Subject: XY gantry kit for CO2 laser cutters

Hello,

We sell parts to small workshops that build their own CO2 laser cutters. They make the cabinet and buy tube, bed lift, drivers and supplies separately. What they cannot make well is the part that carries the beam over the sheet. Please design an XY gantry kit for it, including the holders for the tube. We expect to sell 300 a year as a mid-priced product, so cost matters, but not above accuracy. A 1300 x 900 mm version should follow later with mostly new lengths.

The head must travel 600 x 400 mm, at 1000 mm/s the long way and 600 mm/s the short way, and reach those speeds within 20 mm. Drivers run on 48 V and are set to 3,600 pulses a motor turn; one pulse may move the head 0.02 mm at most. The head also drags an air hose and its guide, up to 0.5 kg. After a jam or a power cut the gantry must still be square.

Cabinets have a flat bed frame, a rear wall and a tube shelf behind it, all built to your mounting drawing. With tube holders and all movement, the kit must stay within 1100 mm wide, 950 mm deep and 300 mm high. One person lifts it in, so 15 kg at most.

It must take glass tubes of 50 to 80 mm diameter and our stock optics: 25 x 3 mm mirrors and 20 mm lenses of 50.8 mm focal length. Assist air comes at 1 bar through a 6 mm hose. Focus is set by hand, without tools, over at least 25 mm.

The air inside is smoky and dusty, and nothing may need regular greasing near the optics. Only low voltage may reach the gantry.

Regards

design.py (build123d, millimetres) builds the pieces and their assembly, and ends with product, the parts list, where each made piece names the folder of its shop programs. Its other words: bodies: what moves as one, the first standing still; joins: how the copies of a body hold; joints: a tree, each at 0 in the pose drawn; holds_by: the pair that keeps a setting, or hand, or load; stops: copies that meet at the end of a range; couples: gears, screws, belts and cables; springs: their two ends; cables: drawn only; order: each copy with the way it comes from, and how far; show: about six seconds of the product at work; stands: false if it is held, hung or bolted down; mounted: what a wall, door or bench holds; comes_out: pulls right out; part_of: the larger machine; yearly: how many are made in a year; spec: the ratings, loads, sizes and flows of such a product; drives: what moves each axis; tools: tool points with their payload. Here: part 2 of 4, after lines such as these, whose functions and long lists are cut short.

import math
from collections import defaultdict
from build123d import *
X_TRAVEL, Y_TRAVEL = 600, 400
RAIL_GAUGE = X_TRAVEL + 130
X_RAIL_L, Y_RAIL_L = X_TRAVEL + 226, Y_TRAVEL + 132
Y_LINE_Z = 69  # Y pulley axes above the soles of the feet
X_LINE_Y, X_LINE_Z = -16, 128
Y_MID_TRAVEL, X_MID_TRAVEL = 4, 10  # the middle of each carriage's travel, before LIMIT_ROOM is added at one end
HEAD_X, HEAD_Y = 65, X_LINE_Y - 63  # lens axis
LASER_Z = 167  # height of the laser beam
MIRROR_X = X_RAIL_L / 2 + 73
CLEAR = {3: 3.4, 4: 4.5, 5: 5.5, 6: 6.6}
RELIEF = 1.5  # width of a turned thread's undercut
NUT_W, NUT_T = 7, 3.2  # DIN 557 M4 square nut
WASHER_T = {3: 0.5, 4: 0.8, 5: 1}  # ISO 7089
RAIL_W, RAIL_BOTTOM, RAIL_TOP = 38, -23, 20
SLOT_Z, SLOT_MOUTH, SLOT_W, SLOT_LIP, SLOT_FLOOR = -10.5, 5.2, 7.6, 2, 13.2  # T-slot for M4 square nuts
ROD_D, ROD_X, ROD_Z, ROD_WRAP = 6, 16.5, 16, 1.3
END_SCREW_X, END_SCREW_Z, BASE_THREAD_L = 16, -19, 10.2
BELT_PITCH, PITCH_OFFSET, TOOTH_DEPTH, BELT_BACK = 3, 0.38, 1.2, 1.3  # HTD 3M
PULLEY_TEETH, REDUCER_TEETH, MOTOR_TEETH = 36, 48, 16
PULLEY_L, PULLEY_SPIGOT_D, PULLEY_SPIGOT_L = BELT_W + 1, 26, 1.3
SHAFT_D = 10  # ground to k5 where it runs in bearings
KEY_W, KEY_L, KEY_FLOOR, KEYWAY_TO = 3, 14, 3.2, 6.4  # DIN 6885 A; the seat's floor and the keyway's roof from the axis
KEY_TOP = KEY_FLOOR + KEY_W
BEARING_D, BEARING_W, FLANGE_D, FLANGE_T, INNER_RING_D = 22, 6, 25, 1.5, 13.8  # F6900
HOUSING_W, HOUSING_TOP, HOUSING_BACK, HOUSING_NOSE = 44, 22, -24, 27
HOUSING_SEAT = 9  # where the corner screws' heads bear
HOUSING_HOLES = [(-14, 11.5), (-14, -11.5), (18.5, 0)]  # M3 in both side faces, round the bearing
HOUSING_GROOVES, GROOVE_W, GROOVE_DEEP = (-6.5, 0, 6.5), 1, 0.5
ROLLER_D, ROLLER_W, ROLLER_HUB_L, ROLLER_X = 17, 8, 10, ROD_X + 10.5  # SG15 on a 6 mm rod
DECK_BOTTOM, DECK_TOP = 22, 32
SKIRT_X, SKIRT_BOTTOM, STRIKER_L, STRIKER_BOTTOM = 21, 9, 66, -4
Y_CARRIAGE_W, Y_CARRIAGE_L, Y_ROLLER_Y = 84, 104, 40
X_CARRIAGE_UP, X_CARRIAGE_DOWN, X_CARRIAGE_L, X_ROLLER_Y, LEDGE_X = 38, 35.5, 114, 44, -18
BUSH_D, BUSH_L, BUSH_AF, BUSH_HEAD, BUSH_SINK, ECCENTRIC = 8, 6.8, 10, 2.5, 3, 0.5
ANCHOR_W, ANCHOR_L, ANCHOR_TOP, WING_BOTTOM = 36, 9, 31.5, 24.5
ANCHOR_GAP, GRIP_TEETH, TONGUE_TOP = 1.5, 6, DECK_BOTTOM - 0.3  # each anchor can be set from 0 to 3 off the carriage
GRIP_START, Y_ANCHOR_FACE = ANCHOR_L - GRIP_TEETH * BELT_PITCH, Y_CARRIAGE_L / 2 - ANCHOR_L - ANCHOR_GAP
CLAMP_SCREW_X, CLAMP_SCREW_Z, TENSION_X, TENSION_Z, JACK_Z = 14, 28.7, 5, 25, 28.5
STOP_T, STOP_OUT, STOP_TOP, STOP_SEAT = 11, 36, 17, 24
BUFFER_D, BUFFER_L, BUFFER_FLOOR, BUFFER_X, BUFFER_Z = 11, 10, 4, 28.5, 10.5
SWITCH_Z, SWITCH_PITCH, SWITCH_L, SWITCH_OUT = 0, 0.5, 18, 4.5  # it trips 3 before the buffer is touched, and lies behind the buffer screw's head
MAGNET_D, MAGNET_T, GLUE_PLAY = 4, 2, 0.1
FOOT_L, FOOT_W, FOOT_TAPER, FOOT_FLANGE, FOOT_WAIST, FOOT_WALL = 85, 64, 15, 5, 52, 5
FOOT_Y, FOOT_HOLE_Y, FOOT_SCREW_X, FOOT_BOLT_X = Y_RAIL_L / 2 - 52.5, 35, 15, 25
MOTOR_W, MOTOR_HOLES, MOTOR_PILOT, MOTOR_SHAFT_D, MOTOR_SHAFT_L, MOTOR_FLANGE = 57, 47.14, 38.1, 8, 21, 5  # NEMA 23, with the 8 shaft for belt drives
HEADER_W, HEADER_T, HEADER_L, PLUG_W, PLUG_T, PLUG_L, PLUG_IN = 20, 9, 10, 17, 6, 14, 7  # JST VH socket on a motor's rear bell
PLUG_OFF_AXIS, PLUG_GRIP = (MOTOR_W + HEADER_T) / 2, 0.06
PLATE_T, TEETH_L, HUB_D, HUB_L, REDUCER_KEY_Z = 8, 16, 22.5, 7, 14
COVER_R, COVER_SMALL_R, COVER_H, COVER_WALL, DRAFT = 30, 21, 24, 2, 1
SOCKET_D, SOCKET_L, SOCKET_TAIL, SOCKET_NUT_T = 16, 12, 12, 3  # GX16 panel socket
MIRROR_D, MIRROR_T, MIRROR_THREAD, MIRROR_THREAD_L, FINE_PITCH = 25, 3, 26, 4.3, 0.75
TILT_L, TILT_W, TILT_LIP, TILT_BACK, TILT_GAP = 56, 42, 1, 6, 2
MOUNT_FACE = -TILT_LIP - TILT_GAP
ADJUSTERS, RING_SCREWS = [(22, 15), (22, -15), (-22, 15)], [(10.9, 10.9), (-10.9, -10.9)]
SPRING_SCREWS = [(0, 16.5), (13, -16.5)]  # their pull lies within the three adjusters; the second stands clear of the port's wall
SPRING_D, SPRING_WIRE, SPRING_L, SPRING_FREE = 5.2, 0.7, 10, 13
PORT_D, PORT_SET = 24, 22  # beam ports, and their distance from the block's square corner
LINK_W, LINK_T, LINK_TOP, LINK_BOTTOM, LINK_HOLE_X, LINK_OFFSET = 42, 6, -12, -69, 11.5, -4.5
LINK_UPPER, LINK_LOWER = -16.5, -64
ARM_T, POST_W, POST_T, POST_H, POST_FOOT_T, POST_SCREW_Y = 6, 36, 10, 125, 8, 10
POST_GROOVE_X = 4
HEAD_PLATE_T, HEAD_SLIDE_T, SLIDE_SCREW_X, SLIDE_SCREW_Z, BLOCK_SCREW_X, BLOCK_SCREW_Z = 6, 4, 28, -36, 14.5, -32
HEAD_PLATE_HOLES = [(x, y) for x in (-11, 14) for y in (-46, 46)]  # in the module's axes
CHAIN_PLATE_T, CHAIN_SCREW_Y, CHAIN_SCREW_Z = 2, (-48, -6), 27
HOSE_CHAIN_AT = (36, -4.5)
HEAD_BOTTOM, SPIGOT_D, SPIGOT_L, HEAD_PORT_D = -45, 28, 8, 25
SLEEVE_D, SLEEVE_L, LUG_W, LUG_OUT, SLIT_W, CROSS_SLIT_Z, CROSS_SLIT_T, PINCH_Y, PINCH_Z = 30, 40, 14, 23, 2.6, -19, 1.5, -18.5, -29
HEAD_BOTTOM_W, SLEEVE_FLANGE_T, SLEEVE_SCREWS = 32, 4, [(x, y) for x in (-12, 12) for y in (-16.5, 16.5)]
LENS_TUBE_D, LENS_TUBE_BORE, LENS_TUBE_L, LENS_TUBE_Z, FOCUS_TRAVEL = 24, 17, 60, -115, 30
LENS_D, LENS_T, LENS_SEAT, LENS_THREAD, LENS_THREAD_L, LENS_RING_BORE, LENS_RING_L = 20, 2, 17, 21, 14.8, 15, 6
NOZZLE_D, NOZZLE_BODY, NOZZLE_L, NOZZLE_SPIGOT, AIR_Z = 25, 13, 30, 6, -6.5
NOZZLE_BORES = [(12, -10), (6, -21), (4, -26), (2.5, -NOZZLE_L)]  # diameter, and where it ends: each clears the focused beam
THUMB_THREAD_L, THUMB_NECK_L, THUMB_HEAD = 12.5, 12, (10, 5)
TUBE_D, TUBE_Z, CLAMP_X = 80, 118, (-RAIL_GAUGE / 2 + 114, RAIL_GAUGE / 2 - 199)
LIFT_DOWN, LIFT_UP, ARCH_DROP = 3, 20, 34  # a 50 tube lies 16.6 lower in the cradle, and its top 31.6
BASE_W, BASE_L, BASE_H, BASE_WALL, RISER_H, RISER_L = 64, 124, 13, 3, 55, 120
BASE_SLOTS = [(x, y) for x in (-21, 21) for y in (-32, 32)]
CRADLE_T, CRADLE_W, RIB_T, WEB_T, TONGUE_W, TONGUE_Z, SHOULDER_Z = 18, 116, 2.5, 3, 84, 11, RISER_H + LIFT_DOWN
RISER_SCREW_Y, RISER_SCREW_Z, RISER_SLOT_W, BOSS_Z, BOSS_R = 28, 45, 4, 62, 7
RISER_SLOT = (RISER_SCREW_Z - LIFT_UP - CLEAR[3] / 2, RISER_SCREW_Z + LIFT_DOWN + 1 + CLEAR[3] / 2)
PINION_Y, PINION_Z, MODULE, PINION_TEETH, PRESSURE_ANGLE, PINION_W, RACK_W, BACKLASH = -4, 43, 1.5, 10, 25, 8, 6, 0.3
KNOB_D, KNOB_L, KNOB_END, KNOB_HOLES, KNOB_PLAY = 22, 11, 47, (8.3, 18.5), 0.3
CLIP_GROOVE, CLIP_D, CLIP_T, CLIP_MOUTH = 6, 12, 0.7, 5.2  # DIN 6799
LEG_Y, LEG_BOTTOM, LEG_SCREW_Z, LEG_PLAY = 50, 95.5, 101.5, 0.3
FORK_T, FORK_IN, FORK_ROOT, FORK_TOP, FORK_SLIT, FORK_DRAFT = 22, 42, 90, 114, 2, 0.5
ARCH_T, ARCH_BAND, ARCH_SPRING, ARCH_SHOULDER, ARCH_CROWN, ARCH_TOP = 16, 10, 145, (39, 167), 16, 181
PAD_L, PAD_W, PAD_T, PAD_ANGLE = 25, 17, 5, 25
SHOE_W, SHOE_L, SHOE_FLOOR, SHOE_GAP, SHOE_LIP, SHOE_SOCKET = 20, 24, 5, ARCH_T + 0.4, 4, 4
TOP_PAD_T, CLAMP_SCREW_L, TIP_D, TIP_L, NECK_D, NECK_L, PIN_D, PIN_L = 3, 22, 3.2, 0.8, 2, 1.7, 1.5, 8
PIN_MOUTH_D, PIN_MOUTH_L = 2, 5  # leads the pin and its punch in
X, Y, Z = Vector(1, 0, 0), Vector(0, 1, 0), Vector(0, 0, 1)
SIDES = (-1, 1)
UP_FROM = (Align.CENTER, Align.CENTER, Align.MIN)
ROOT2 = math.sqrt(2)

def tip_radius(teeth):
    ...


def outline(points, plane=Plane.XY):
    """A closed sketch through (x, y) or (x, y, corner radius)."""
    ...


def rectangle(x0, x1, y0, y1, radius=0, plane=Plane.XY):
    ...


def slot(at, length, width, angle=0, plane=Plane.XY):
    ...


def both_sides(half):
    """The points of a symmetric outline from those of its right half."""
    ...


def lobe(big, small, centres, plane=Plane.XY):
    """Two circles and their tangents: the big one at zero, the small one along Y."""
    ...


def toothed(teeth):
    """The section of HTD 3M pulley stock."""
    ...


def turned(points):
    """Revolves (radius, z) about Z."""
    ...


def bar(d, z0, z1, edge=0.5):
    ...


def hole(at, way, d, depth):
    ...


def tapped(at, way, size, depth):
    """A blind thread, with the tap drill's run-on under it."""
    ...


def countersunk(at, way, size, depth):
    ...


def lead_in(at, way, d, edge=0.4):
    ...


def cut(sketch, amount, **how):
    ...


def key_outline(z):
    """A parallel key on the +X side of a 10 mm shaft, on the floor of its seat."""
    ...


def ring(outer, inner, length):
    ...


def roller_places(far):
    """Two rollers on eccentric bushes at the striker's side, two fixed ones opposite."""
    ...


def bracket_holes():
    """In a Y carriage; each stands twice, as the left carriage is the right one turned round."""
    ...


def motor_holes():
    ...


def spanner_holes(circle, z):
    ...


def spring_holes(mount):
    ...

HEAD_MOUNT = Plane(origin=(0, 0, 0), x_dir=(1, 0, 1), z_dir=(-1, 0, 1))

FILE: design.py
ARM_LINK_X = MIRROR_X + LINK_OFFSET - X_RAIL_L / 2 + HOUSING_BACK
ARM_FRONT = HEAD_Y + PORT_SET + LINK_T - X_LINE_Y


def make_mirror_arm():
    """Under the right X housing, zero on its pulley axis."""
    end = ARM_LINK_X + LINK_HOLE_X + 6
    with BuildPart() as part:
        extrude(outline([(HOUSING_BACK, -27, 2), (4, -27, 4.2), (4, -43, 3), (20, -43, 3), (20, ARM_FRONT, 2.1), (end, ARM_FRONT, 1), (end, -24, 3), (52, -14, 4.2), (52, 18, 6), (HOUSING_BACK, 18, 2)]), ARM_T)
        cut(rectangle(25, 43, -24, 10, 4.2), ARM_T)
        hole((0, 0, 0), Z, 16, ARM_T)
        for x, z in HOUSING_HOLES:
            hole((x, -z, 0), Z, CLEAR[3], ARM_T)
        for side in SIDES:
            tapped((ARM_LINK_X + side * LINK_HOLE_X, ARM_FRONT, ARM_T / 2), Y, 3, 7)
    return part.part


def make_post():
    """Zero under its left face; three pairs of holes give coarse heights."""
    with BuildPart() as part:
        extrude(rectangle(0, POST_T, -POST_W / 2, POST_W / 2), POST_H)
        cut(rectangle(POST_GROOVE_X, POST_GROOVE_X + GROOVE_W, -POST_W / 2, GROOVE_DEEP - POST_W / 2), POST_H)
        for side in SIDES:
            tapped((POST_T / 2, side * POST_SCREW_Y, 0), Z, 5, 11)
            for step in (0, 10, 20):
                hole((0, side * LINK_HOLE_X, LASER_Z + LINK_LOWER - POST_FOOT_T + step), X, 3, POST_T)
    return part.part


def make_post_foot():
    with BuildPart() as part:
        extrude(rectangle(-12, 34, -28, 28, 3), POST_FOOT_T)
        for side in SIDES:
            countersunk((POST_T / 2, side * POST_SCREW_Y, 0), Z, 5, POST_FOOT_T)
            cut(slot((20, side * 17), 14, CLEAR[6]), POST_FOOT_T)
    return part.part


# ---------------------------------------------------------------- head
def make_head_plate():
    """In the module's axes, zero on the carriage's deck. It comes off with the head on it, which bares the X carriage's eccentric bushes."""
    with BuildPart() as part:
        extrude(rectangle(LEDGE_X, X_CARRIAGE_UP, -X_CARRIAGE_L / 2, X_CARRIAGE_L / 2, 1), HEAD_PLATE_T)
        for x, y in HEAD_PLATE_HOLES:
            hole((x, y, 0), Z, CLEAR[4], HEAD_PLATE_T)
        for side in SIDES:
            for step in (-7, 7):
                hole((LASER_Z + SLIDE_SCREW_Z + step - X_LINE_Z, side * SLIDE_SCREW_X, 0), Z, 4, HEAD_PLATE_T)
            hole((30, side * 48, 0), Z, 4, HEAD_PLATE_T)
    return part.part


def make_head_slide():
    """Screwed to the back of the head block; its slots set the head to the height of the laser beam."""
    with BuildPart() as part:
        extrude(rectangle(-35, 35, SLIDE_SCREW_Z - 16, SLIDE_SCREW_Z + 16, 3), HEAD_SLIDE_T)
        for side in SIDES:
            cut(slot((side * SLIDE_SCREW_X, SLIDE_SCREW_Z), 23, CLEAR[4], 90), HEAD_SLIDE_T)
            countersunk((side * BLOCK_SCREW_X, BLOCK_SCREW_Z, 0), Z, 4, HEAD_SLIDE_T)
    return part.part


def make_chain_plate():
    """On top of the X carriage; X along the beam, Y to the rear. It takes the moving end of the machine's chain for the air hose, whose fixed end goes in the beam's upper T-slot."""
    with BuildPart() as part:
        extrude(rectangle(-26, X_CARRIAGE_L / 2, -DECK_TOP, 8, 2), CHAIN_PLATE_T)
        for y in CHAIN_SCREW_Y:
            hole((-y, -CHAIN_SCREW_Z, 0), Z, CLEAR[3], CHAIN_PLATE_T)
        for side in SIDES:
            hole((HOSE_CHAIN_AT[0], HOSE_CHAIN_AT[1] + side * CHAIN_HOLES / 2, 0), Z, CLEAR[3], CHAIN_PLATE_T)
    return part.part


def make_head_block():
    """Zero on mirror 3. The laser beam comes in from +X and leaves downward."""
    drop = MOUNT_FACE * ROOT2
    with BuildPart() as part:
        extrude(outline([(-HEAD_BOTTOM_W / 2, HEAD_BOTTOM), (HEAD_BOTTOM_W / 2, HEAD_BOTTOM), (19, HEAD_BOTTOM + 6), (19, -21, 6.2), (PORT_SET, -17), (PORT_SET, PORT_SET - 1.5 + drop), (PORT_SET - 1.5, PORT_SET - 1.5 + drop),
                         (-PORT_SET, -PORT_SET + drop), (-PORT_SET, HEAD_BOTTOM + 6)], Plane.XZ), TILT_W / 2, both=True)
        hole((PORT_SET, 0, 0), -X, PORT_D, 2 * PORT_SET)
        hole((0, 0, HEAD_BOTTOM), Z, HEAD_PORT_D, 60)
        hole((0, 0, HEAD_BOTTOM), Z, SPIGOT_D, SPIGOT_L + 0.5)
        lead_in((0, 0, HEAD_BOTTOM), Z, SPIGOT_D)
        spring_holes(HEAD_MOUNT)
        for x, y in SLEEVE_SCREWS:
            tapped((x, y, HEAD_BOTTOM), Z, 3, 7)
        for side in SIDES:
            tapped((side * BLOCK_SCREW_X, TILT_W / 2, BLOCK_SCREW_Z), -Y, 4, 7.5)
    return part.part


def make_sleeve():
    """Zero on its flange, which is screwed up against the head block, so nothing presses on the thin spigot.
    Below the cross slit it is a collar that the thumb screw draws shut on the lens tube."""
    with BuildPart() as part:
        with BuildSketch(Plane.XY.offset(-SLEEVE_FLANGE_T)) as section:
            Circle(SLEEVE_D / 2)
            Rectangle(LUG_W, LUG_OUT, align=(Align.CENTER, Align.MAX))
            fillet(section.vertices().group_by(Axis.Y)[1], 4.2)
            fillet(section.vertices().group_by(Axis.Y)[0], 1)
        extrude(amount=SLEEVE_FLANGE_T - SLEEVE_L)
        extrude(rectangle(-HEAD_BOTTOM_W / 2, HEAD_BOTTOM_W / 2, -TILT_W / 2, TILT_W / 2, 4), -SLEEVE_FLANGE_T)
        Cylinder(SPIGOT_D / 2 - 0.02, SPIGOT_L, align=UP_FROM)
        hole((0, 0, SPIGOT_L), -Z, LENS_TUBE_D, SPIGOT_L + SLEEVE_L)
        for x, y in SLEEVE_SCREWS:
            hole((x, y, 0), -Z, CLEAR[3], SLEEVE_FLANGE_T)
        cut(rectangle(-SLEEVE_D, SLEEVE_D, -SLEEVE_D, 0, plane=Plane.XY.offset(CROSS_SLIT_Z)), -CROSS_SLIT_T)
        cut(rectangle(-SLIT_W / 2, SLIT_W / 2, -SLEEVE_D, 0, plane=Plane.XY.offset(CROSS_SLIT_Z - 1)), -SLEEVE_L)
        hole((0, PINCH_Y, PINCH_Z), -X, CLEAR[4], LUG_W)
        hole((0, PINCH_Y, PINCH_Z), X, 4, LUG_W)
    return part.part


def make_lens_tube():
    """Zero at its lower end; the 20 mm lens goes up against the shoulder."""
    r, core = LENS_TUBE_D / 2 - 0.03, (LENS_THREAD - FINE_PITCH) / 2
    with BuildPart() as part:
        turned([(LENS_THREAD / 2, 0), (r, 0), (r, LENS_TUBE_L - 0.6), (r - 0.6, LENS_TUBE_L), (LENS_TUBE_BORE / 2, LENS_TUBE_L), (LENS_TUBE_BORE / 2, LENS_SEAT), (core, LENS_SEAT),
                (core, LENS_THREAD_L), (LENS_THREAD / 2, LENS_THREAD_L)])
    return part.part


def make_lens_ring():
    with BuildPart() as part:
        bar(LENS_THREAD, 0, LENS_RING_L, 0.4)
        hole((0, 0, 0), Z, LENS_RING_BORE, LENS_RING_L)
        spanner_holes(17.6, LENS_RING_L)
    return part.part


def make_nozzle():
    """Zero at its shoulder. Air enters at the side, under the lens, and leaves with the laser beam."""
    r, thread = NOZZLE_D / 2, LENS_THREAD / 2
    with BuildPart() as part:
        turned([(0, -NOZZLE_L), (2, -NOZZLE_L), (7, -NOZZLE_BODY - 4), (7, -NOZZLE_BODY), (r - 1, -NOZZLE_BODY), (r, -NOZZLE_BODY + 1), (r, 0), (thread - 0.6, 0), (thread - 0.6, RELIEF),
                (thread, RELIEF), (thread, NOZZLE_SPIGOT - 0.5), (thread - 0.5, NOZZLE_SPIGOT), (0, NOZZLE_SPIGOT)])
        for d, end in NOZZLE_BORES:  # each ends in its drill's point
            revolve(outline([(0, NOZZLE_SPIGOT), (d / 2, NOZZLE_SPIGOT), (d / 2, end), (0, end - d / 2 / math.tan(math.radians(59)))], Plane.XZ), Axis.Z, mode=Mode.SUBTRACT)
        cut(rectangle(-NOZZLE_D, -r + 1, -r, r, plane=Plane.XY.offset(-NOZZLE_BODY)), NOZZLE_BODY)  # the elbow seals on this flat
        hole((0, 0, AIR_Z), -X, 5, r)  # M5 air port
    return part.part


def make_thumb_screw():
    """M4, zero under its neck; the head is knurled."""
    with BuildPart() as part:
        turned([(0, -THUMB_THREAD_L), (1.5, -THUMB_THREAD_L), (2, -THUMB_THREAD_L + 0.5), (2, -RELIEF), (1.5, -RELIEF), (1.5, 0), (3.2, 0), (3.2, THUMB_NECK_L), (0, THUMB_NECK_L)])
        bar(THUMB_HEAD[0], THUMB_NECK_L, THUMB_NECK_L + THUMB_HEAD[1])
    return part.part


# ---------------------------------------------------------------- tube clamps
def drafted(sketch, amount):
    extrude(sketch, amount, taper=DRAFT)


def riser_section(inset):
    """At the top of the riser."""
    return rectangle(-CRADLE_T / 2 - BASE_WALL + inset, CRADLE_T / 2 + BASE_WALL - inset, -RISER_L / 2 + inset, RISER_L / 2 - inset, 1, Plane.XY.offset(RISER_H))


def riser_foot(inset, z):
    return Pos(0, 0, z - RISER_H) * riser_section(inset - (RISER_H - z) * math.tan(math.radians(DRAFT)))


def riser_body(inset, z=0):
    with BuildPart() as part:
        loft([riser_foot(inset, z), riser_section(inset)], ruled=True)
    return part.part


def clamp_base_moulding():
    """A hollow plinth with a split riser that two screws draw onto the cradle's tongue."""
    with BuildPart() as part:
        drafted(rectangle(-BASE_W / 2, BASE_W / 2, -BASE_L / 2, BASE_L / 2, 1.5), BASE_H)
        cut(rectangle(-BASE_W / 2 + BASE_WALL, BASE_W / 2 - BASE_WALL, -BASE_L / 2 + BASE_WALL, BASE_L / 2 - BASE_WALL, 1), BASE_H - BASE_WALL, taper=DRAFT)
        add(riser_body(0, BASE_H - BASE_WALL))
        drafted(riser_foot(0, BASE_H - BASE_WALL), BASE_WALL - BASE_H)
        add(riser_body(BASE_WALL), mode=Mode.SUBTRACT)
        for at in BASE_SLOTS:
            drafted(slot(at, 22, 11, 90, Plane.XY.offset(BASE_H - BASE_WALL)), -(BASE_H - BASE_WALL))
            cut(slot(at, 17.9, CLEAR[6] + 0.4, 90), BASE_H, taper=DRAFT)
        for end in SIDES:
            cut(rectangle(-1.5, 1.5, end * (RISER_L / 2 - 6), end * (RISER_L / 2 + 4), plane=Plane.XY.offset(RISER_H)), -22, taper=DRAFT)
    return part.part


def make_clamp_base():
    with BuildPart() as part:
        add(clamp_base_moulding())
        for side, d in zip(SIDES, KNOB_HOLES):
            hole((-BASE_W / 2, side * RISER_SCREW_Y, RISER_SCREW_Z), X, CLEAR[3], BASE_W)
            hole((0, PINION_Y, PINION_Z), side * X, d, BASE_W / 2)
    return part.part


def pad_seat(side):
    """The plane that a lower pad is glued to; its Z points at the tube's axis."""
    angle = math.radians(PAD_ANGLE)
    normal = Vector(0, -side * math.sin(angle), math.cos(angle))
    return Plane(origin=TUBE_Z * Z - normal * (TUBE_D / 2 + PAD_T), x_dir=X, z_dir=normal)


def cored(sketch, thick, web=0.0):
    """Takes a sketch in (Y, Z) out of both faces of a moulding that is parted at X = 0, down to its web."""
    for way in SIDES:
        cut(Plane.YZ.offset(way * thick / 2) * sketch, (thick - web) / 2, dir=-way * X, taper=DRAFT)


def leg_room(side):
    """What the mould's +X half takes out below a fork, where the arch's leg goes when it is let down."""
    half = ARCH_BAND / 2 + LEG_PLAY
    with BuildPart() as part:
        extrude(rectangle(side * LEG_Y - half, side * LEG_Y + half, LEG_BOTTOM - ARCH_DROP, FORK_ROOT, plane=Plane.YZ.offset(-ARCH_T / 2)), FORK_T, taper=-FORK_DRAFT)
    return part.part


def fork_room(side):
    """What the mould's slide takes out of a fork from above: the leg's socket, whose gripping faces have no draft, and the slit that lets the cheeks close on it."""
    outer, high = LEG_Y + ARCH_BAND / 2 + LEG_PLAY, FORK_TOP + 30 - FORK_ROOT
    inner, lean = FORK_IN - 1, high * math.tan(math.radians(FORK_DRAFT))
    with BuildPart() as part:
        extrude(outline([(side * inner, FORK_ROOT), (side * outer, FORK_ROOT), (side * (outer + lean), FORK_ROOT + high), (side * (inner - lean), FORK_ROOT + high)], Plane.YZ), ARCH_T / 2, both=True)
        extrude(rectangle(-FORK_SLIT / 2, FORK_SLIT / 2, side * LEG_Y, side * (CRADLE_W / 2 + 1), plane=Plane.XY.offset(FORK_ROOT)), high, taper=-FORK_DRAFT)
    return part.part


def rack_section():
    """In (Y, Z), on the side of the pinion's window; a gap faces the pinion's axis."""
    line, pitch, lean = PINION_Y + MODULE * PINION_TEETH / 2, math.pi * MODULE, math.tan(math.radians(PRESSURE_ANGLE))
    tip, root, half = 0.85 * MODULE, 1.2 * MODULE, pitch / 4 - BACKLASH / 2
    points = []
    for k in range(-math.ceil(LIFT_UP / pitch) - 1, math.ceil(LIFT_DOWN / pitch) + 1):
        z = PINION_Z + (k + 0.5) * pitch
        points += [(line + root, z - half - root * lean), (line - tip, z - half + tip * lean), (line - tip, z + half - tip * lean), (line + root, z + half + root * lean)]
    return outline([*points, (line + root + 1, points[-1][1]), (line + root + 1, points[0][1])], Plane.YZ)


def cradle_pockets():
    """In (Y, Z): ribs run under the pads, round a boss over each slot, and down the tongue."""
    low, high, window, side_rib = TONGUE_Z + RIB_T, SHOULDER_Z + RIB_T, KNOB_HOLES[1] / 2 + KNOB_PLAY + RIB_T, RISER_SLOT_W / 2 + RIB_T
    with BuildSketch() as pockets:
        add(outline([(7, high), (7, 68.8), (31, 80), (FORK_IN, 87), (FORK_IN, high)]))
        add(slot((RISER_SCREW_Y, BOSS_Z - 10), 20 + 2 * BOSS_R, 2 * BOSS_R, 90), mode=Mode.SUBTRACT)
        add(rectangle(RISER_SCREW_Y - RIB_T / 2, RISER_SCREW_Y + RIB_T / 2, BOSS_Z, FORK_ROOT), mode=Mode.SUBTRACT)
        add(slot((RISER_SCREW_Y, BOSS_Z - 2.5), 5 + 2 * (BOSS_R - RIB_T), 2 * (BOSS_R - RIB_T), 90))
        add(rectangle(0, CRADLE_W, 0, high), mode=Mode.SUBTRACT)
        add(rectangle(RISER_SCREW_Y + side_rib, TONGUE_W / 2 - RIB_T, low, SHOULDER_Z, 0.8))
        for ends in ((low, RISER_SLOT[0] - RIB_T), (RISER_SLOT[1] + RIB_T, SHOULDER_Z)):
            add(rectangle(RISER_SCREW_Y - RISER_SLOT_W / 2, RISER_SCREW_Y + RISER_SLOT_W / 2, *ends, 0.8))
        mirror(about=Plane.YZ)
        add(rectangle(-4.5, 4.5, high, 69, 2))
        for side in SIDES:
            add(rectangle(side * (RISER_SCREW_Y - side_rib), PINION_Y + side * window, low, SHOULDER_Z, 0.8))
    return [face if face.normal_at().Z > 0 else -face for face in pockets.faces()]


def make_cradle():
    """Its tongue slides in the riser, and the arch's legs in its two forks."""
    inner, outer = (pad_seat(1).from_local_coords((0, k * (PAD_L / 2 + 0.5), 0)) for k in SIDES)
    tongue, window, draft = TONGUE_W / 2, KNOB_HOLES[1] / 2 + KNOB_PLAY, CRADLE_T / 2 * math.tan(math.radians(DRAFT))
    with BuildPart() as part:
        for way in SIDES:
            drafted(outline(both_sides([(tongue, TONGUE_Z), (tongue, SHOULDER_Z), (FORK_IN + 1, SHOULDER_Z), (FORK_IN + 1, FORK_ROOT - 1), (FORK_IN, FORK_ROOT - 1),
                                        (outer.Y, outer.Z), (inner.Y, inner.Z)]), Plane.YZ), way * CRADLE_T / 2)
        for pocket in cradle_pockets():
            cored(pocket, CRADLE_T, WEB_T)
        cored(rectangle(PINION_Y - window - draft, PINION_Y + window + draft, PINION_Z - LIFT_UP - window, SHOULDER_Z - 1, 1), CRADLE_T)
        extrude(rack_section(), RACK_W / 2, both=True)
        for side in SIDES:
            cored(slot((side * RISER_SCREW_Y, sum(RISER_SLOT) / 2), RISER_SLOT[1] - RISER_SLOT[0], RISER_SLOT_W, 90), CRADLE_T)
            for way in SIDES:
                drafted(rectangle(side * FORK_IN, side * CRADLE_W / 2, SHOULDER_Z, FORK_TOP, plane=Plane.YZ), way * FORK_T / 2)
            add([leg_room(side), fork_room(side)], mode=Mode.SUBTRACT)
            hole((-FORK_T / 2, side * LEG_Y, LEG_SCREW_Z), X, CLEAR[4], FORK_T)
    return part.part


def pinion_section():
    """Involute teeth, the first along +X."""
    pitch, angle = MODULE * PINION_TEETH / 2, math.radians(PRESSURE_ANGLE)
    base, root, tip = pitch * math.cos(angle), pitch - 1.25 * MODULE, pitch + MODULE

    def flank(r, side):
        roll = math.acos(min(base / r, 1))
        half = math.pi / (2 * PINION_TEETH) + math.tan(angle) - angle - math.tan(roll) + roll
        return r * math.cos(half), side * r * math.sin(half)

    with BuildSketch() as tooth:
        with BuildLine():
            for side in SIDES:
                Line((0, 0), flank(base, side))
                Spline(*[flank(base + (tip - base) * k / 4, side) for k in range(5)])
            ThreePointArc(flank(tip, -1), (tip, 0), flank(tip, 1))
        make_face()
    with BuildSketch() as section:
        Circle(root)
        with PolarLocations(0, PINION_TEETH):
            add(tooth.sketch)
    return section.face()


RISER_FACE = CRADLE_T / 2 + BASE_WALL + (RISER_H - RISER_SCREW_Z + 3.5) * math.tan(math.radians(DRAFT))


def make_knob():
    """Zero in the middle of its pinion, which winds the cradle up and down. It turns in both walls of the riser."""
    stub, journal = ((d - KNOB_PLAY) / 2 for d in KNOB_HOLES)
    face, grip = RISER_FACE + KNOB_PLAY, KNOB_END - KNOB_L
    groove, end = -face - CLIP_T - 0.1, -face - 3
    with BuildPart() as part:
        turned([(0, end), (stub - 0.4, end), (stub, end + 0.4), (stub, groove), (CLIP_GROOVE / 2, groove), (CLIP_GROOVE / 2, -face), (stub, -face),
                (stub, PINION_W / 2), (journal, PINION_W / 2), (journal, face), (KNOB_D / 2, face), (KNOB_D / 2, face + 2),
                (5, face + 2, 2), (5, grip, 2), (KNOB_D / 2, grip, 1), (KNOB_D / 2, KNOB_END, 1.5), (0, KNOB_END)])
        extrude(pinion_section(), PINION_W / 2, both=True)
        for angle in range(0, 360, 30):  # flutes
            hole(Vector(KNOB_D / 2 + 0.6, 0, grip).rotate(Axis.Z, angle), Z, 2.5, KNOB_L)
    return part.part


def arch_band(outer, inner, bottom, top_from=0.0):
    """The right half of the arch between two insets from its outside."""
    def line(inset):
        y = LEG_Y + ARCH_BAND / 2 - inset
        return [(y, bottom), (y, ARCH_SPRING - 0.22 * inset), (ARCH_SHOULDER[0] - 0.7 * inset, ARCH_SHOULDER[1] - 0.71 * inset),
                (ARCH_CROWN - 0.25 * inset, ARCH_TOP - inset), (top_from, ARCH_TOP - inset)]
    with BuildSketch() as sketch:
        with BuildLine():
            for p in (line(outer), line(inner)):
                Line(p[0], p[1])
                ThreePointArc(*p[1:4])
                Line(p[3], p[4])
            Line(line(outer)[0], line(inner)[0])
            Line(line(outer)[4], line(inner)[4])
        make_face()
    face = sketch.face()
    return face if face.normal_at().Z > 0 else -face


def arch_moulding():
    """Its slotted legs let it down onto thinner tubes."""
    with BuildSketch() as band:
        add(arch_band(0, ARCH_BAND, LEG_BOTTOM))
        mirror(about=Plane.YZ)
    with BuildSketch() as channels:
        add(arch_band(RIB_T, ARCH_BAND - RIB_T, ARCH_SPRING - 5, NUT_W / 2 + 3))
        add(rectangle(0, CRADLE_W, 0, ARCH_SPRING + 1), mode=Mode.SUBTRACT)
        mirror(about=Plane.YZ)
    nut_z, slot_bottom, slot_top = ARCH_TOP - ARCH_BAND / 2, LEG_SCREW_Z - CLEAR[4] / 2, ARCH_SPRING + 1 - RIB_T
    with BuildPart() as part:
        for way in SIDES:
            extrude(Plane.YZ * band.face(), ARCH_T / 2, dir=way * X, taper=DRAFT)
        for channel in channels.faces():
            cored(channel, ARCH_T, WEB_T)
        cored(rectangle(-NUT_W / 2 - 0.25, NUT_W / 2 + 0.25, nut_z - NUT_T / 2 - 0.2, nut_z + NUT_T / 2 + 0.2), ARCH_T)
        for side in SIDES:
            cored(slot((side * LEG_Y, (slot_bottom + slot_top) / 2), slot_top - slot_bottom, CLEAR[4] + 0.2, 90), ARCH_T)
            shoulder = Edge.make_three_point_arc((side * (LEG_Y + ARCH_BAND / 2), ARCH_SPRING), (side * ARCH_SHOULDER[0], ARCH_SHOULDER[1]), (side * ARCH_CROWN, ARCH_TOP))
            for k in range(1, 9):  # grip grooves
                for way in SIDES:
                    with Locations(Plane(origin=(0, *tuple(shoulder.position_at(k / 10))[:2]), z_dir=way * X)):
                        Cone(0.75, 0.75 + ARCH_T / 2 * math.tan(math.radians(DRAFT)), ARCH_T / 2, align=UP_FROM, mode=Mode.SUBTRACT)
    return part.part


def make_arch():
    with BuildPart() as part:
        add(arch_moulding())
        hole((0, 0, ARCH_TOP + 1), -Z, CLEAR[4], ARCH_BAND + 2)
    return part.part


def make_pad():
    with BuildPart() as part:
        extrude(rectangle(-PAD_W / 2, PAD_W / 2, -PAD_L / 2, PAD_L / 2, 1), PAD_T)
    return part.part


PIN_AT = Vector(PIN_L / 2, (NECK_D + PIN_D) / 2 + 0.05, TIP_L + NECK_L / 2 - SHOE_SOCKET)


def make_pad_shoe():
    """Zero on its floor, under the arch. The clamp screw turns in its socket, where a pin holds it captive; the tall cheek keeps it square to the arch over the whole travel."""
    out, gap = SHOE_W / 2, SHOE_GAP / 2
    with BuildPart() as part:
        extrude(outline([(-out, -SHOE_FLOOR), (out, -SHOE_FLOOR), (out, ARCH_BAND), (gap, ARCH_BAND), (gap, 0), (-gap, 0), (-gap, SHOE_LIP), (-out, SHOE_LIP)], Plane.XZ), SHOE_L / 2, both=True)
        hole((0, 0, 0), -Z, TIP_D + 0.1, SHOE_SOCKET)
        hole((out, PIN_AT.Y, PIN_AT.Z), -X, PIN_MOUTH_D, PIN_MOUTH_L)
        hole((out, PIN_AT.Y, PIN_AT.Z), -X, PIN_D, out + PIN_L / 2 + 0.5)
    return part.part


def make_top_pad():
    with BuildPart() as part:
        extrude(rectangle(-SHOE_W / 2, SHOE_W / 2, -SHOE_L / 2, SHOE_L / 2, 1), TOP_PAD_T)
    return part.part


# ---------------------------------------------------------------- wiring
SHEET_T, SOCKET_Y, SOCKET_Z, SOCKET_PITCH, SOCKET_SCREW_Y = 2, -60, -48, 34, 20
TIE_W, TIE_BASE, TIE_ROOM, SWITCH_PLUG_L, SWITCH_PLUG_T = 10, 3, 4.4, 24, 9
TIED = TIE_BASE + TIE_ROOM / 2  # a tied lead's middle, off the face that it runs along
HOME_LEAD_Z, Y_PLUG_Y, Y_TIES, X_PLUG_Z, MOTOR_LEAD_Z = Y_LINE_Z - 2, -222, (-190, -140), X_LINE_Z - 3, X_LINE_Z + 1
# The cable chain lies inside the left rail, behind the beam, in the module's axes. Its bight rolls at half the beam's speed, and stays 20 short of the coupling.
CHAIN_W, CHAIN_H, CHAIN_ROOM, CHAIN_R = 22, 10, 15, 38
CHAIN_X, CHAIN_LUG_L, CHAIN_LUG_T, CHAIN_HOLES = 54, 18, 2.5, 15
CHAIN_TOP = DECK_TOP - CHAIN_H / 2
CHAIN_BOTTOM, CHAIN_FIXED_Y = CHAIN_TOP - 2 * CHAIN_R, Y_MID_TRAVEL
CHAIN_BIGHT_Y = Y_MID_TRAVEL + Y_TRAVEL / 2 + CHAIN_H / 2 + 1  # with the beam at the rear
MOTOR_LANE, SWITCH_LANE = (CHAIN_X - RAIL_GAUGE / 2 + side * 2 for side in SIDES)
TRAY_FLOOR, TRAY_OUT, TRAY_NOTCH, TRAY_BEND_R = CHAIN_BOTTOM - CHAIN_H / 2, CHAIN_X + CHAIN_W / 2 + 1 - RAIL_W / 2, 18, 2
TRAY_START, TRAY_WEB_END, TRAY_END = CHAIN_FIXED_Y - CHAIN_LUG_L - 2, FOOT_Y - FOOT_L / 2 - 3, Y_MID_TRAVEL + Y_TRAVEL / 2 + 12
TRAY_SCREWS = (TRAY_START + 20, TRAY_WEB_END - 20)
CHAIN_ARM_SCREWS = [(x, y) for x, y in bracket_holes() if y > 0 and abs(x) < SKIRT_X]


def chain_screws(mouth):
    """In the lug that lies ahead of one of the chain's mouths."""
    return [(CHAIN_X + side * CHAIN_HOLES / 2, mouth - CHAIN_LUG_L / 2) for side in SIDES]


def make_socket_plate():
    """Hangs from the left rail's inner T-slot: X along the rail, Y upward from the pulley line."""
    with BuildPart() as part:
        extrude(rectangle(-SOCKET_PITCH / 2 - 14, SOCKET_PITCH / 2 + 14, SOCKET_Z - 12, 0, 3), SHEET_T)
        for side in SIDES:
            hole((side * SOCKET_PITCH / 2, SOCKET_Z, 0), Z, SOCKET_D + 0.2, SHEET_T)
            hole((side * SOCKET_SCREW_Y, SLOT_Z, 0), Z, CLEAR[4], SHEET_T)
    return part.part

def make_chain_tray():
    """In the same axes as the socket plate. The chain's lower run lies on its floor, which runs on beside the rear foot."""
    under = TRAY_FLOOR - SHEET_T
    with BuildPart() as part:
        extrude(outline([(0, 0), (under, 0, TRAY_BEND_R + SHEET_T), (under, TRAY_OUT), (TRAY_FLOOR, TRAY_OUT), (TRAY_FLOOR, SHEET_T, TRAY_BEND_R), (0, SHEET_T)], Plane.YZ.offset(TRAY_START)),
                TRAY_WEB_END - TRAY_START)
        extrude(rectangle(TRAY_WEB_END, TRAY_END, TRAY_NOTCH, TRAY_OUT, plane=Plane.XZ.offset(-TRAY_FLOOR)), SHEET_T)
        for x in TRAY_SCREWS:
            hole((x, SLOT_Z, 0), Z, CLEAR[4], SHEET_T)
        for out, x in chain_screws(CHAIN_FIXED_Y):
            hole((x, under, out - RAIL_W / 2), Y, CLEAR[3], SHEET_T)
    return part.part


def make_chain_arm():
    """On the left Y carriage's deck; the chain's moving end hangs under it."""
    inner, outer, y = CHAIN_X - CHAIN_W / 2, CHAIN_X + CHAIN_W / 2 + 1, CHAIN_ARM_SCREWS[0][1]
    with BuildPart() as part:
        extrude(outline([(-17, y - 8, 2), (inner - 1, y - 8, 2), (inner - 1, -CHAIN_LUG_L, 2), (outer, -CHAIN_LUG_L, 2), (outer, y + 8, 2), (-17, y + 8, 2)]), SHEET_T)
        for places, size in ((CHAIN_ARM_SCREWS, 4), (chain_screws(0), 3)):
            for at in places:
                hole((*at, 0), Z, CLEAR[size], SHEET_T)
    return part.part


# ---------------------------------------------------------------- bought parts
def socket(z, af, depth):
    with BuildSketch(Plane.XY.offset(z)) as sketch:
        RegularPolygon(af / 2, 6, major_radius=False)
    cut(sketch.sketch, -depth)


def make_screw(kind, size, length):
    """ISO 4762 cap, ISO 7380 button, ISO 10642 countersunk or ISO 4026 set screw."""
    r, tip = size / 2, 0.12 * size
    shank = [(0, -length), (r - tip, -length), (r, -length + tip)]
    with BuildPart() as part:
        if kind == "Cap screw":
            head = {3: 2.75, 4: 3.5, 5: 4.25}[size]
            turned([*shank, (r, 0), (head, 0), (head, 0.9 * size), (head - 0.1 * size, size), (0, size)])
            socket(size, {3: 2.5, 4: 3, 5: 4}[size], 0.55 * size)
        elif kind == "Button screw":
            turned([*shank, (r, 0), (0.95 * size, 0), (0.95 * size, 0.24 * size, 0.3 * size), (0.42 * size, 0.55 * size), (0, 0.55 * size)])
            socket(0.55 * size, {3: 2, 4: 2.5, 5: 3}[size], 0.33 * size)
        elif kind == "Countersunk screw":
            turned([*shank, (r, -0.62 * size), (1.12 * size, 0), (0, 0)])
            socket(0, {4: 2.5, 5: 3}[size], 0.38 * size)
        else:
            turned([*shank, (r, 0), (0, 0)])
            socket(0, size / 2, size / 2)
    return part.part


def make_nut(size):
    """ISO 10511, with its nylon collar."""
    half = {3: 2.75, 4: 3.5}[size]
    with BuildPart() as part:
        with BuildSketch():
            RegularPolygon(half, 6, major_radius=False)
        extrude(amount=0.8 * size)
        Cylinder(half - 0.2, size + 1, align=UP_FROM)
        hole((0, 0, 0), Z, size, size + 1)
    return part.part


def make_washer(size):
    return ring({3: 7, 4: 9, 5: 10}[size], {3: 3.2, 4: 4.3, 5: 5.3}[size], WASHER_T[size])


def make_e_clip():
    with BuildPart() as part:
        add(ring(CLIP_D, CLIP_GROOVE, CLIP_T))
        cut(rectangle(0, CLIP_D, -CLIP_MOUTH / 2, CLIP_MOUTH / 2), CLIP_T)
    return part.part


def make_key():
    with BuildPart() as part:
        extrude(key_outline(0), KEY_W)
    return part.part


def make_square_nut():
    with BuildPart() as part:
        Box(NUT_W, NUT_W, NUT_T, align=UP_FROM)
        hole((0, 0, 0), Z, 4, NUT_T)
    return part.part


def make_bearing_outer():
    """Zero on its flanged face."""
    with BuildPart() as part:
        turned([(INNER_RING_D / 2 + 0.05, -0.3), (9.3, -0.3), (9.3, 0), (FLANGE_D / 2, 0), (FLANGE_D / 2, -FLANGE_T), (BEARING_D / 2, -FLANGE_T), (BEARING_D / 2, -BEARING_W + 0.3), (BEARING_D / 2 - 0.3, -BEARING_W),
                (9.3, -BEARING_W), (9.3, -BEARING_W + 0.3), (INNER_RING_D / 2 + 0.05, -BEARING_W + 0.3)])
    return part.part


def make_bearing_inner():
    with BuildPart() as part:
        turned([(SHAFT_D / 2, 0), (INNER_RING_D / 2, 0), (INNER_RING_D / 2, -BEARING_W), (SHAFT_D / 2, -BEARING_W)])
    return part.part


def make_roller_tyre():
    with BuildPart() as part:
        turned([(4.05, -ROLLER_W / 2), (ROLLER_D / 2, -ROLLER_W / 2), (ROLLER_D / 2, ROLLER_W / 2), (4.05, ROLLER_W / 2)])
        Torus(ROLLER_X - ROD_X, ROD_D / 2 + 0.01, mode=Mode.SUBTRACT)
    return part.part


def make_roller_hub():
    with BuildPart() as part:
        turned([(2.5, -ROLLER_HUB_L / 2), (4, -ROLLER_HUB_L / 2), (4, ROLLER_HUB_L / 2), (2.5, ROLLER_HUB_L / 2)])
    return part.part


def make_belt(big, small, centres, width):
    with BuildPart() as part:
        extrude(lobe(tip_radius(big) + BELT_BACK, tip_radius(small) + BELT_BACK, centres), width / 2, both=True)
        cut(lobe(tip_radius(big), tip_radius(small), centres), width / 2, both=True)
    return part.part


def plug_section(half, plane=Plane.XY):
    """In a motor's axes; one corner is cut off as a key."""
    near, far = (PLUG_OFF_AXIS + side * PLUG_T / 2 for side in SIDES)
    return outline([(near, -half), (far, -half), (far, half - 2), (far - 2, half), (near, half)], plane)


def make_motor_plug():
    with BuildPart() as part:
        extrude(plug_section((PLUG_W + PLUG_GRIP) / 2), PLUG_L)
    return part.part


def make_stator(length):
    """NEMA 23, zero on its mounting face."""
    half, notch = MOTOR_W / 2, MOTOR_HOLES / 2 - 4.5
    quarter = [(half, notch, 1), (notch, notch, 3), (notch, half, 1)]
    cross = [(x * c - y * s, x * s + y * c, r) for c, s in ((1, 0), (0, 1), (-1, 0), (0, -1)) for x, y, r in quarter]
    with BuildPart() as part:
        extrude(rectangle(-half, half, -half, half, 4), -MOTOR_FLANGE)
        extrude(outline(cross), -length)
        for z in (-MOTOR_FLANGE - 4, -length + 11):  # seams between the end bells and the stack
            cut(rectangle(-MOTOR_W, MOTOR_W, -MOTOR_W, MOTOR_W, plane=Plane.XY.offset(z)) - rectangle(-half + 0.6, half - 0.6, -half + 0.6, half - 0.6, plane=Plane.XY.offset(z)), -0.8)
        Cylinder(MOTOR_PILOT / 2, 1.6, align=UP_FROM)
        hole((0, 0, 1.6), -Z, MOTOR_SHAFT_D + 0.1, 12)
        hole((0, 0, -9.9), -Z, 30.2, length - 19.8)
        for x, y in motor_holes():
            hole((x, y, 0), -Z, 5, MOTOR_FLANGE)
        extrude(rectangle(half - 1, half + HEADER_T, -HEADER_W / 2, HEADER_W / 2, plane=Plane.XY.offset(-length)), HEADER_L)
        cut(plug_section(PLUG_W / 2, Plane.XY.offset(HEADER_L - length)), -PLUG_IN)
        for k in range(4):  # tie screws
            hole(Vector(23.5, 14.5, -length).rotate(Axis.Z, 90 * k), Z, 4, 2)
    return part.part


def make_rotor(length):
    with BuildPart() as part:
        turned([(0, -length + 10), (15, -length + 10), (15, -10), (MOTOR_SHAFT_D / 2, -10), (MOTOR_SHAFT_D / 2, MOTOR_SHAFT_L), (0, MOTOR_SHAFT_L)])
        cut(rectangle(MOTOR_SHAFT_D / 2 - 0.5, 5, -5, 5, plane=Plane.XY.offset(2)), MOTOR_SHAFT_L)
    return part.part


def make_motor_pulley():
    """Zero where its teeth begin; two flanges, and a hub with two set screws."""
    with BuildPart() as part:
        extrude(toothed(MOTOR_TEETH), TEETH_L)
        turned([(0, -7), (8, -7), (8, -1), (10, -1), (10, 0), (0, 0)])
        turned([(0, TEETH_L), (10, TEETH_L), (10, TEETH_L + 1), (0, TEETH_L + 1)])
        hole((0, 0, -7), Z, MOTOR_SHAFT_D, TEETH_L + 8)
        for way in (X, Y):
            hole((0, 0, -4), way, 4, 8)
    return part.part


def make_disc(d, thick):
    with BuildPart() as part:
        Cylinder(d / 2, thick, align=UP_FROM)
    return part.part


def make_o_ring():
    with BuildPart() as part:
        Torus(9.25, 0.75)
    return part.part


def make_air_elbow():
    """Zero on its sealing face, the M5 thread toward -Z, the hose port toward +Y."""
    with BuildPart() as part:
        turned([(0, -4), (2.5, -4), (2.5, 0), (4.5, 0), (4.5, 4), (6, 4), (6, 21), (3, 21), (3, 23), (5, 23), (5, 25), (3, 25), (3, 27), (5.5, 27), (5.5, 31), (0, 31)])
        with Locations(Plane(origin=(0, 0, 15), z_dir=Y)):
            Cylinder(5.5, 21, align=UP_FROM)
            Cylinder(4.2, 23, align=UP_FROM)
        with Locations(Plane(origin=(0, 23, 15), z_dir=Y)):
            Cylinder(5.5, 2, align=UP_FROM)
        hole((0, 0, -4), Z, 2.5, 20)
        hole((0, 25, 15), -Y, 6, 15)
        hole((0, 25, 15), -Y, 2.5, 25)
    return part.part


def make_clamp_screw():
    """M4 with a knurled plastic head, zero at its grooved thrust point."""
    with BuildPart() as part:
        turned([(0, 0), (TIP_D / 2, 0), (TIP_D / 2, TIP_L), (NECK_D / 2, TIP_L), (NECK_D / 2, TIP_L + NECK_L), (TIP_D / 2, TIP_L + NECK_L), (TIP_D / 2, SHOE_SOCKET + 0.5),
                (2, SHOE_SOCKET + 1), (2, CLAMP_SCREW_L), (6, CLAMP_SCREW_L, 1), (6, CLAMP_SCREW_L + 6, 1), (0, CLAMP_SCREW_L + 6)])
    return part.part


def make_tie():
    """A self-adhesive mount with its cable tie, round a lead that runs along Y."""
    half = TIE_ROOM / 2
    with BuildPart() as part:
        extrude(rectangle(-TIE_W / 2, TIE_W / 2, -TIE_W / 2, TIE_W / 2, 1), TIE_BASE)
        extrude(rectangle(-half - 1, half + 1, 0.5, TIE_BASE + TIE_ROOM + 1, 2, Plane.XZ), 1.25, both=True)
        cut(rectangle(-half, half, TIE_BASE, TIE_BASE + TIE_ROOM, 1, Plane.XZ), TIE_W, both=True)
    return part.part


def make_switch_plug():
    """A keyed plug and its socket, mated, along Y on a self-adhesive base."""
    with BuildPart() as part:
        extrude(rectangle(-TIE_W / 2, TIE_W / 2, 0, SWITCH_PLUG_T, 0.8, Plane.XZ), -SWITCH_PLUG_L / 2)
        extrude(rectangle(1 - TIE_W / 2, TIE_W / 2 - 1, 2, SWITCH_PLUG_T - 1, 0.8, Plane.XZ), SWITCH_PLUG_L / 2)
    return part.part


def make_chain_end():
    """The cable chain's end bracket, zero on its seat under the first link's pivot; the links run toward +Y."""
    with BuildPart() as part:
        extrude(rectangle(-CHAIN_W / 2, CHAIN_W / 2, -CHAIN_LUG_L, 0), CHAIN_LUG_T)
        for side in SIDES:
            with Locations(Plane(origin=(side * CHAIN_ROOM / 2, 0, CHAIN_H / 2), z_dir=side * X)):
                Cylinder(CHAIN_H / 2, (CHAIN_W - CHAIN_ROOM) / 2, align=UP_FROM)
            hole((0, 0, CHAIN_H / 2), side * X, 4, CHAIN_W)
        for x, y in chain_screws(0):
            hole((x - CHAIN_X, y, 0), Z, CLEAR[3], CHAIN_LUG_T)
    return part.part


def make_switch():
    """M5 x 0.5 barrel with its lock nut, zero under the nut, sensing toward +Z."""
    with BuildPart() as part:
        turned([(0, SWITCH_OUT - SWITCH_L), (2.5, SWITCH_OUT - SWITCH_L), (2.5, SWITCH_OUT), (0, SWITCH_OUT)])
        with BuildSketch():
            RegularPolygon(3.5, 6, major_radius=False)
        extrude(amount=2)
    return part.part


def make_panel_socket():
    """GX16, zero under its flange; the back shell that grips the leads is toward +Z, the key and the plug's thread toward -Z."""
    with BuildPart() as part:
        turned([(0, SOCKET_TAIL), (7, SOCKET_TAIL), (7, 2), (9.5, 2), (9.5, 0), (SOCKET_D / 2, 0), (SOCKET_D / 2, -SOCKET_L), (6.5, -SOCKET_L), (6.5, -2), (0, -2)])
        extrude(rectangle(-0.8, 0.8, 5.6, 7), -SOCKET_L + 1)
    return part.part


def make_socket_nut():
    with BuildPart() as part:
        with BuildSketch():
            RegularPolygon(9.5, 6, major_radius=False)
            Circle(SOCKET_D / 2, mode=Mode.SUBTRACT)
        extrude(amount=SOCKET_NUT_T)
    return part.part


# ---------------------------------------------------------------- where each copy goes, what it moves with, and the order of assembly
PLACES, BODIES, JOINS, JOINTS, STOPS, COUPLES, SPRINGS, SCREWS = defaultdict(list), defaultdict(list, frame=[]), [], [], [], [], [], {}


def facing(at, z_dir, x_dir=None):
    return Location(Plane(origin=at, z_dir=z_dir, x_dir=x_dir))


class Bench:
    """A sub-assembly: it places copies in its own axes, and notes the steps in which they go in."""

    def __init__(self, place, body, steps=None):
        self.place, self.body, self.steps = place, body, [] if steps is None else steps

    def within(self, place=Location(), body=None):
        return Bench(self.place * place, body or self.body, self.steps)

    def aside(self, place=Location(), body=None):
        return Bench(self.place * place, body or self.body)

    def point(self, at):
        return [round(v, 3) for v in (self.place * Pos(*at)).position]

    def way(self, way):
        return [round(v, 6) for v in (self.place * Pos(*way)).position - self.place.position]

    def copy(self, piece, place, body=None):
        PLACES[piece].append(self.place * place)
        BODIES[body or self.body].append(f"{piece}-{len(PLACES[piece])}")
        return BODIES[body or self.body][-1]

    def step(self, names, way=None, travel=30, **how):
        self.steps.append({"put": names, **({"from": self.way(way), "travel": travel} if way else {}), **how})

    def put(self, piece, place=Location(), way=None, travel=30, body=None, **how):
        name = self.copy(piece, place, body)
        self.step([name], way, travel, **how)
        return name

    def put_group(self, name, bench, way=None, travel=30, **how):
        self.steps.append({"group": name, "steps": bench.steps})
        self.step(["@" + name], way, travel, **how)

    def screws(self, kind, size, length, seats, way, body=None, travel=None):
        """Screws that bear at these points, their heads toward `way`."""
        piece = f"{kind} M{size}x{length}"
        SCREWS[piece] = (kind, size, length)
        names = [self.copy(piece, facing(at, way), body) for at in seats]
        self.step(names, way, travel or length + 6)
        return names

    def washers(self, size, seats, way):
        """Lays a washer on each point, and gives the points on their outer faces."""
        for at in seats:
            self.put(f"Washer M{size}", facing(at, way), way, 10)
        return [Vector(at) + WASHER_T[size] * way for at in seats]

    def keyed_shaft(self, piece, place, key_z, body):
        unit = self.within(place, body)
        name = unit.put(piece)
        unit.put("Key", Pos(0, 0, key_z), X, 10)
        return name

    def stick(self, piece, at, way, across, onto):
        JOINS.append([self.put(piece, facing(at, way, across), way, 8), onto, "glue"])

    def hinge(self, name, at, axis, on=None):
        JOINTS.append({"name": name, "type": "hinge", "on": on or self.body, "moves": name, "at": self.point(at), "axis": self.way(axis)})

    def bearing(self, at, way, axle, body):
        outer, inner = self.copy("Bearing outer ring", facing(at, way)), self.copy("Bearing inner ring", facing(at, way), body)
        self.step([outer, inner], way, 60)
        JOINS.append([inner, axle, "press"])


def fit_carriage(bench, piece, axis, far, rods, title):
    """Rollers, in the carriage's axes. rods: the one on its striker's side, and the other."""
    carriage = bench.put(piece)
    adjusted, fixed = roller_places(far)
    for x, y in adjusted:
        bench.put("Eccentric bush", Pos(x, y + math.copysign(ECCENTRIC, y), DECK_TOP - BUSH_SINK) * Rot(0, 0, 180 * (y < 0)), Z, 15)
    for k, (x, y) in enumerate(adjusted + fixed, 1):
        roller = f"{title} roller {k}"
        bench.put("Washer M5", Pos(x, y, DECK_BOTTOM - WASHER_T[5]), -Z)
        hub, tyre = bench.copy("Roller hub", Pos(x, y, ROD_Z)), bench.copy("Roller tyre", Pos(x, y, ROD_Z), roller)
        bench.step([hub, tyre], -Z)
        bench.screws("Button screw", 5, 20, [(x, y, ROD_Z - ROLLER_HUB_L / 2)], -Z, travel=40)
        bench.hinge(roller, (x, y, ROD_Z), Z)
        COUPLES.append({"follows": roller, "drive": axis, "between": [tyre, rods[x < 0]], "friction": True})
    return carriage


def fit_belt(bench, piece, place, ends):
    """ends: the axes of the two anchors. The clamps lie open in the rail's channel while the belt is threaded; each anchor then shuts one end in, and draws it tight."""
    clamps = [end.put("Belt clamp", path=[end.way(25 * Y), end.way(20 * Z)]) for end in ends]
    belt = bench.put(piece, place, in_place="threaded")
    for end in ends:
        end.put("Belt anchor", way=Y, travel=25)
        end.screws("Button screw", 3, 8, [(side * CLAMP_SCREW_X, ANCHOR_L / 2, CLAMP_SCREW_Z) for side in SIDES], Z)
        end.screws("Cap screw", 3, 12, [(side * TENSION_X, ANCHOR_L - 3.5, TENSION_Z) for side in SIDES], Y)
        end.screws("Set screw", 3, 8, [(0, 8 - ANCHOR_GAP, JACK_Z)], Y)
    return belt, clamps


def fit_end(bench, shaft_piece, out, joint):
    """A housing with its pulley, built up on the shaft. The shaft's end on the side `out` stands on the press's anvil for the second bearing, so no force passes the first one's balls.
    The first is pressed on the bare shaft, to a depth stop. The set screw is reached through the housing's open back."""
    def fit_bearing(side):
        bench.put("Spacer", facing((side * (PULLEY_L / 2 + PULLEY_SPIGOT_L), 0, 0), side * X), side * X, 50, joint)
        bench.bearing((side * HOUSING_W / 2, 0, 0), side * X, axle, joint)

    axle = bench.keyed_shaft(shaft_piece, facing((-out * HOUSING_W / 2, 0, 0), out * X, -Y), HOUSING_W / 2, joint)
    fit_bearing(out)
    shell = bench.aside()
    housing = shell.put("End housing")
    wheel = shell.aside(facing((0, 0, 0), X, -Y), joint)
    pulley = wheel.put("Belt pulley")
    for side in SIDES:
        JOINS.append([pulley, wheel.put("Pulley flange", facing((0, 0, side * PULLEY_L / 2), side * Z), side * Z, 10), "stake"])
    shell.put_group(f"{pulley} with its flanges", wheel, -Y, 50)
    bench.put_group(f"{housing} with its pulley", shell, -out * X, 70)
    bench.screws("Set screw", 4, 8, [(0, -KEY_TOP - 8, 0)], -Y, joint, 25)
    fit_bearing(-out)
    return pulley, axle


def slot_nut(bench, side, y, length):
    """Slid along the T-slot from the nearer end."""
    end = math.copysign(1, y)
    bench.put("Square nut", facing((side * (RAIL_W / 2 - SLOT_LIP), y, SLOT_Z), -side * X, Y), end * Y, length / 2 - abs(y) + 10)


def fit_module(bench, kind, title, length, carriage_y, carriage_body, striker, drive_out, drive_joint, stops=(), nuts=()):
    """A rail with rods, carriage, housings, belt and stops. The drive is at its +Y end; striker: the side that the stops are on."""
    axis = kind.lower()
    profile = bench.put(f"{kind} rail")
    rods = [bench.put(f"{kind} rod", facing((side * ROD_X, 0, ROD_Z), Y), Y, length + 10) for side in (striker, -striker)]
    JOINS.extend([profile, guide, "crimp"] for guide in rods)
    for side, y in sorted([*nuts, *((striker, y) for y in stops)], key=lambda nut: abs(nut[1])):
        slot_nut(bench, side, y, length)
    slider = bench.aside(Pos(0, carriage_y, 0) * Rot(0, 0, 90 - 90 * striker), carriage_body)
    far, anchor_y = (Y_ROLLER_Y, Y_ANCHOR_FACE) if kind == "Y" else (X_ROLLER_Y, X_CARRIAGE_L / 2)
    carriage = fit_carriage(slider, f"{kind} carriage", axis, far, rods, title)
    if stops:
        JOINS.append([slider.put("Magnet", facing((BUFFER_X, STRIKER_L / 2 - MAGNET_T, SWITCH_Z), Y), Y, 30), carriage, "glue"])
    bench.put_group(f"{title} carriage", slider, Y, length / 2 - carriage_y + 80)
    ends = []
    for turn, shaft_piece, joint in ((0, f"{kind} drive shaft", drive_joint), (180, "Idler shaft", f"{title} idler")):
        end = bench.within(Rot(0, 0, turn) * Pos(0, length / 2 - HOUSING_BACK, 0))
        for side in SIDES:
            end.put("Rod cap", facing((side * ROD_X, HOUSING_BACK, ROD_Z), -Y), Y, 15)
        unit = end.aside()
        ends.append(fit_end(unit, shaft_piece, drive_out, joint))
        end.put_group(f"{title} {'idler' if turn else 'drive'} end", unit, Y)
        end.screws("Cap screw", 3, 40, [(side * x, HOUSING_SEAT, z) for side in SIDES for x, z in ((ROD_X, ROD_Z), (END_SCREW_X, END_SCREW_Z))], Y)
        if joint not in (j["name"] for j in JOINTS):
            end.hinge(joint, (0, 0, 0), X if turn == 0 else -X)
    anchors = [bench.within(Pos(0, carriage_y, 0) * Rot(0, 0, turn) * Pos(0, anchor_y + ANCHOR_GAP, 0), carriage_body) for turn in (0, 180)]
    belt, clamps = fit_belt(bench, f"{kind} belt", facing((0, HOUSING_BACK - length / 2, 0), X, -Z), anchors)
    COUPLES.append({"follows": f"{title} idler", "drive": drive_joint, "between": [ends[1][0], ends[0][0]], "belt": belt})
    buffers, switch = [], None
    for y in stops:
        stop, inward = bench.within(Pos(0, y, 0) * Rot(0, 0, 90 - 90 * striker)), -math.copysign(1, y) * striker * Y
        stop.put("Stop bracket", way=X)
        stop.screws("Cap screw", 4, 10, [(STOP_SEAT, 0, SLOT_Z)], X, travel=25)
        face = Vector(BUFFER_X, 0, BUFFER_Z) + inward * STOP_T / 2
        buffers.append(stop.put("Buffer", facing(face, inward), inward, 15))
        stop.screws("Button screw", 3, 10, [face + inward * BUFFER_FLOOR], inward)
        if switch is None:  # the first stop is home
            switch = stop.put("Home switch", facing(face + (SWITCH_Z - BUFFER_Z) * Z, inward, X), inward, 20)
    return {"rail": profile, "carriage": carriage, "clamp": clamps[0], "pulley": ends[0][0], "shaft": ends[0][1], "belt": belt, "buffers": buffers}


def fit_motor(bench, kind, length):
    """Motor, pulley and plug, in the motor's axes."""
    rotor_joint, unit = f"{kind} rotor", bench.aside()
    stator, rotor = unit.copy(f"{kind} motor", Location()), unit.copy(f"{kind} motor rotor", Location(), rotor_joint)
    unit.step([stator, rotor])
    pulley = unit.put("Motor pulley", Pos(0, 0, PLATE_T + 1), Z, 30, rotor_joint)
    unit.screws("Set screw", 4, 5, [(MOTOR_SHAFT_D / 2 - 0.5 + 5, 0, PLATE_T - 3)], X, rotor_joint)  # on the shaft's flat
    unit.screws("Set screw", 4, 5, [(0, MOTOR_SHAFT_D / 2 + 5, PLATE_T - 3)], Y, rotor_joint)
    JOINS.append([unit.put("Motor plug", Pos(0, 0, HEADER_L - PLUG_IN - length), Z, 12), stator, "press"])
    bench.put_group(f"{kind} motor", unit, -Z, 40)
    bench.hinge(rotor_joint, (0, 0, 0), Z)
    return pulley


def fit_mirror(bench):
    """Tilt plate, mirror, adjusters and springs on a block, in the mount's axes."""
    unit = bench.aside()
    unit.put("Tilt plate")
    unit.put("Mirror", way=Z, travel=12)
    unit.put("Mirror ring", Pos(0, 0, MIRROR_T), Z, 12)
    unit.screws("Button screw", 3, 5, [(x, y, TILT_BACK) for x, y in RING_SCREWS], Z)
    for x, y in ADJUSTERS:
        unit.put("Lock nut", Pos(x, y, TILT_BACK), Z, 10)
        unit.put("Adjuster", Pos(x, y, MOUNT_FACE), Z, 20)
    bench.put_group(f"mirror {len(PLACES['Mirror'])}", unit, Z, 20)
    for x, y in SPRING_SCREWS:
        spring = bench.put("Mirror spring", Pos(x, y, TILT_BACK), Z, 15)
        SPRINGS.append({"copy": spring, "from": [bench.body, bench.point((x, y, TILT_BACK))], "to": [bench.body, bench.point((x, y, TILT_BACK + SPRING_L))]})
    bench.screws("Cap screw", 3, 25, [(x, y, TILT_BACK + SPRING_L) for x, y in SPRING_SCREWS], Z)
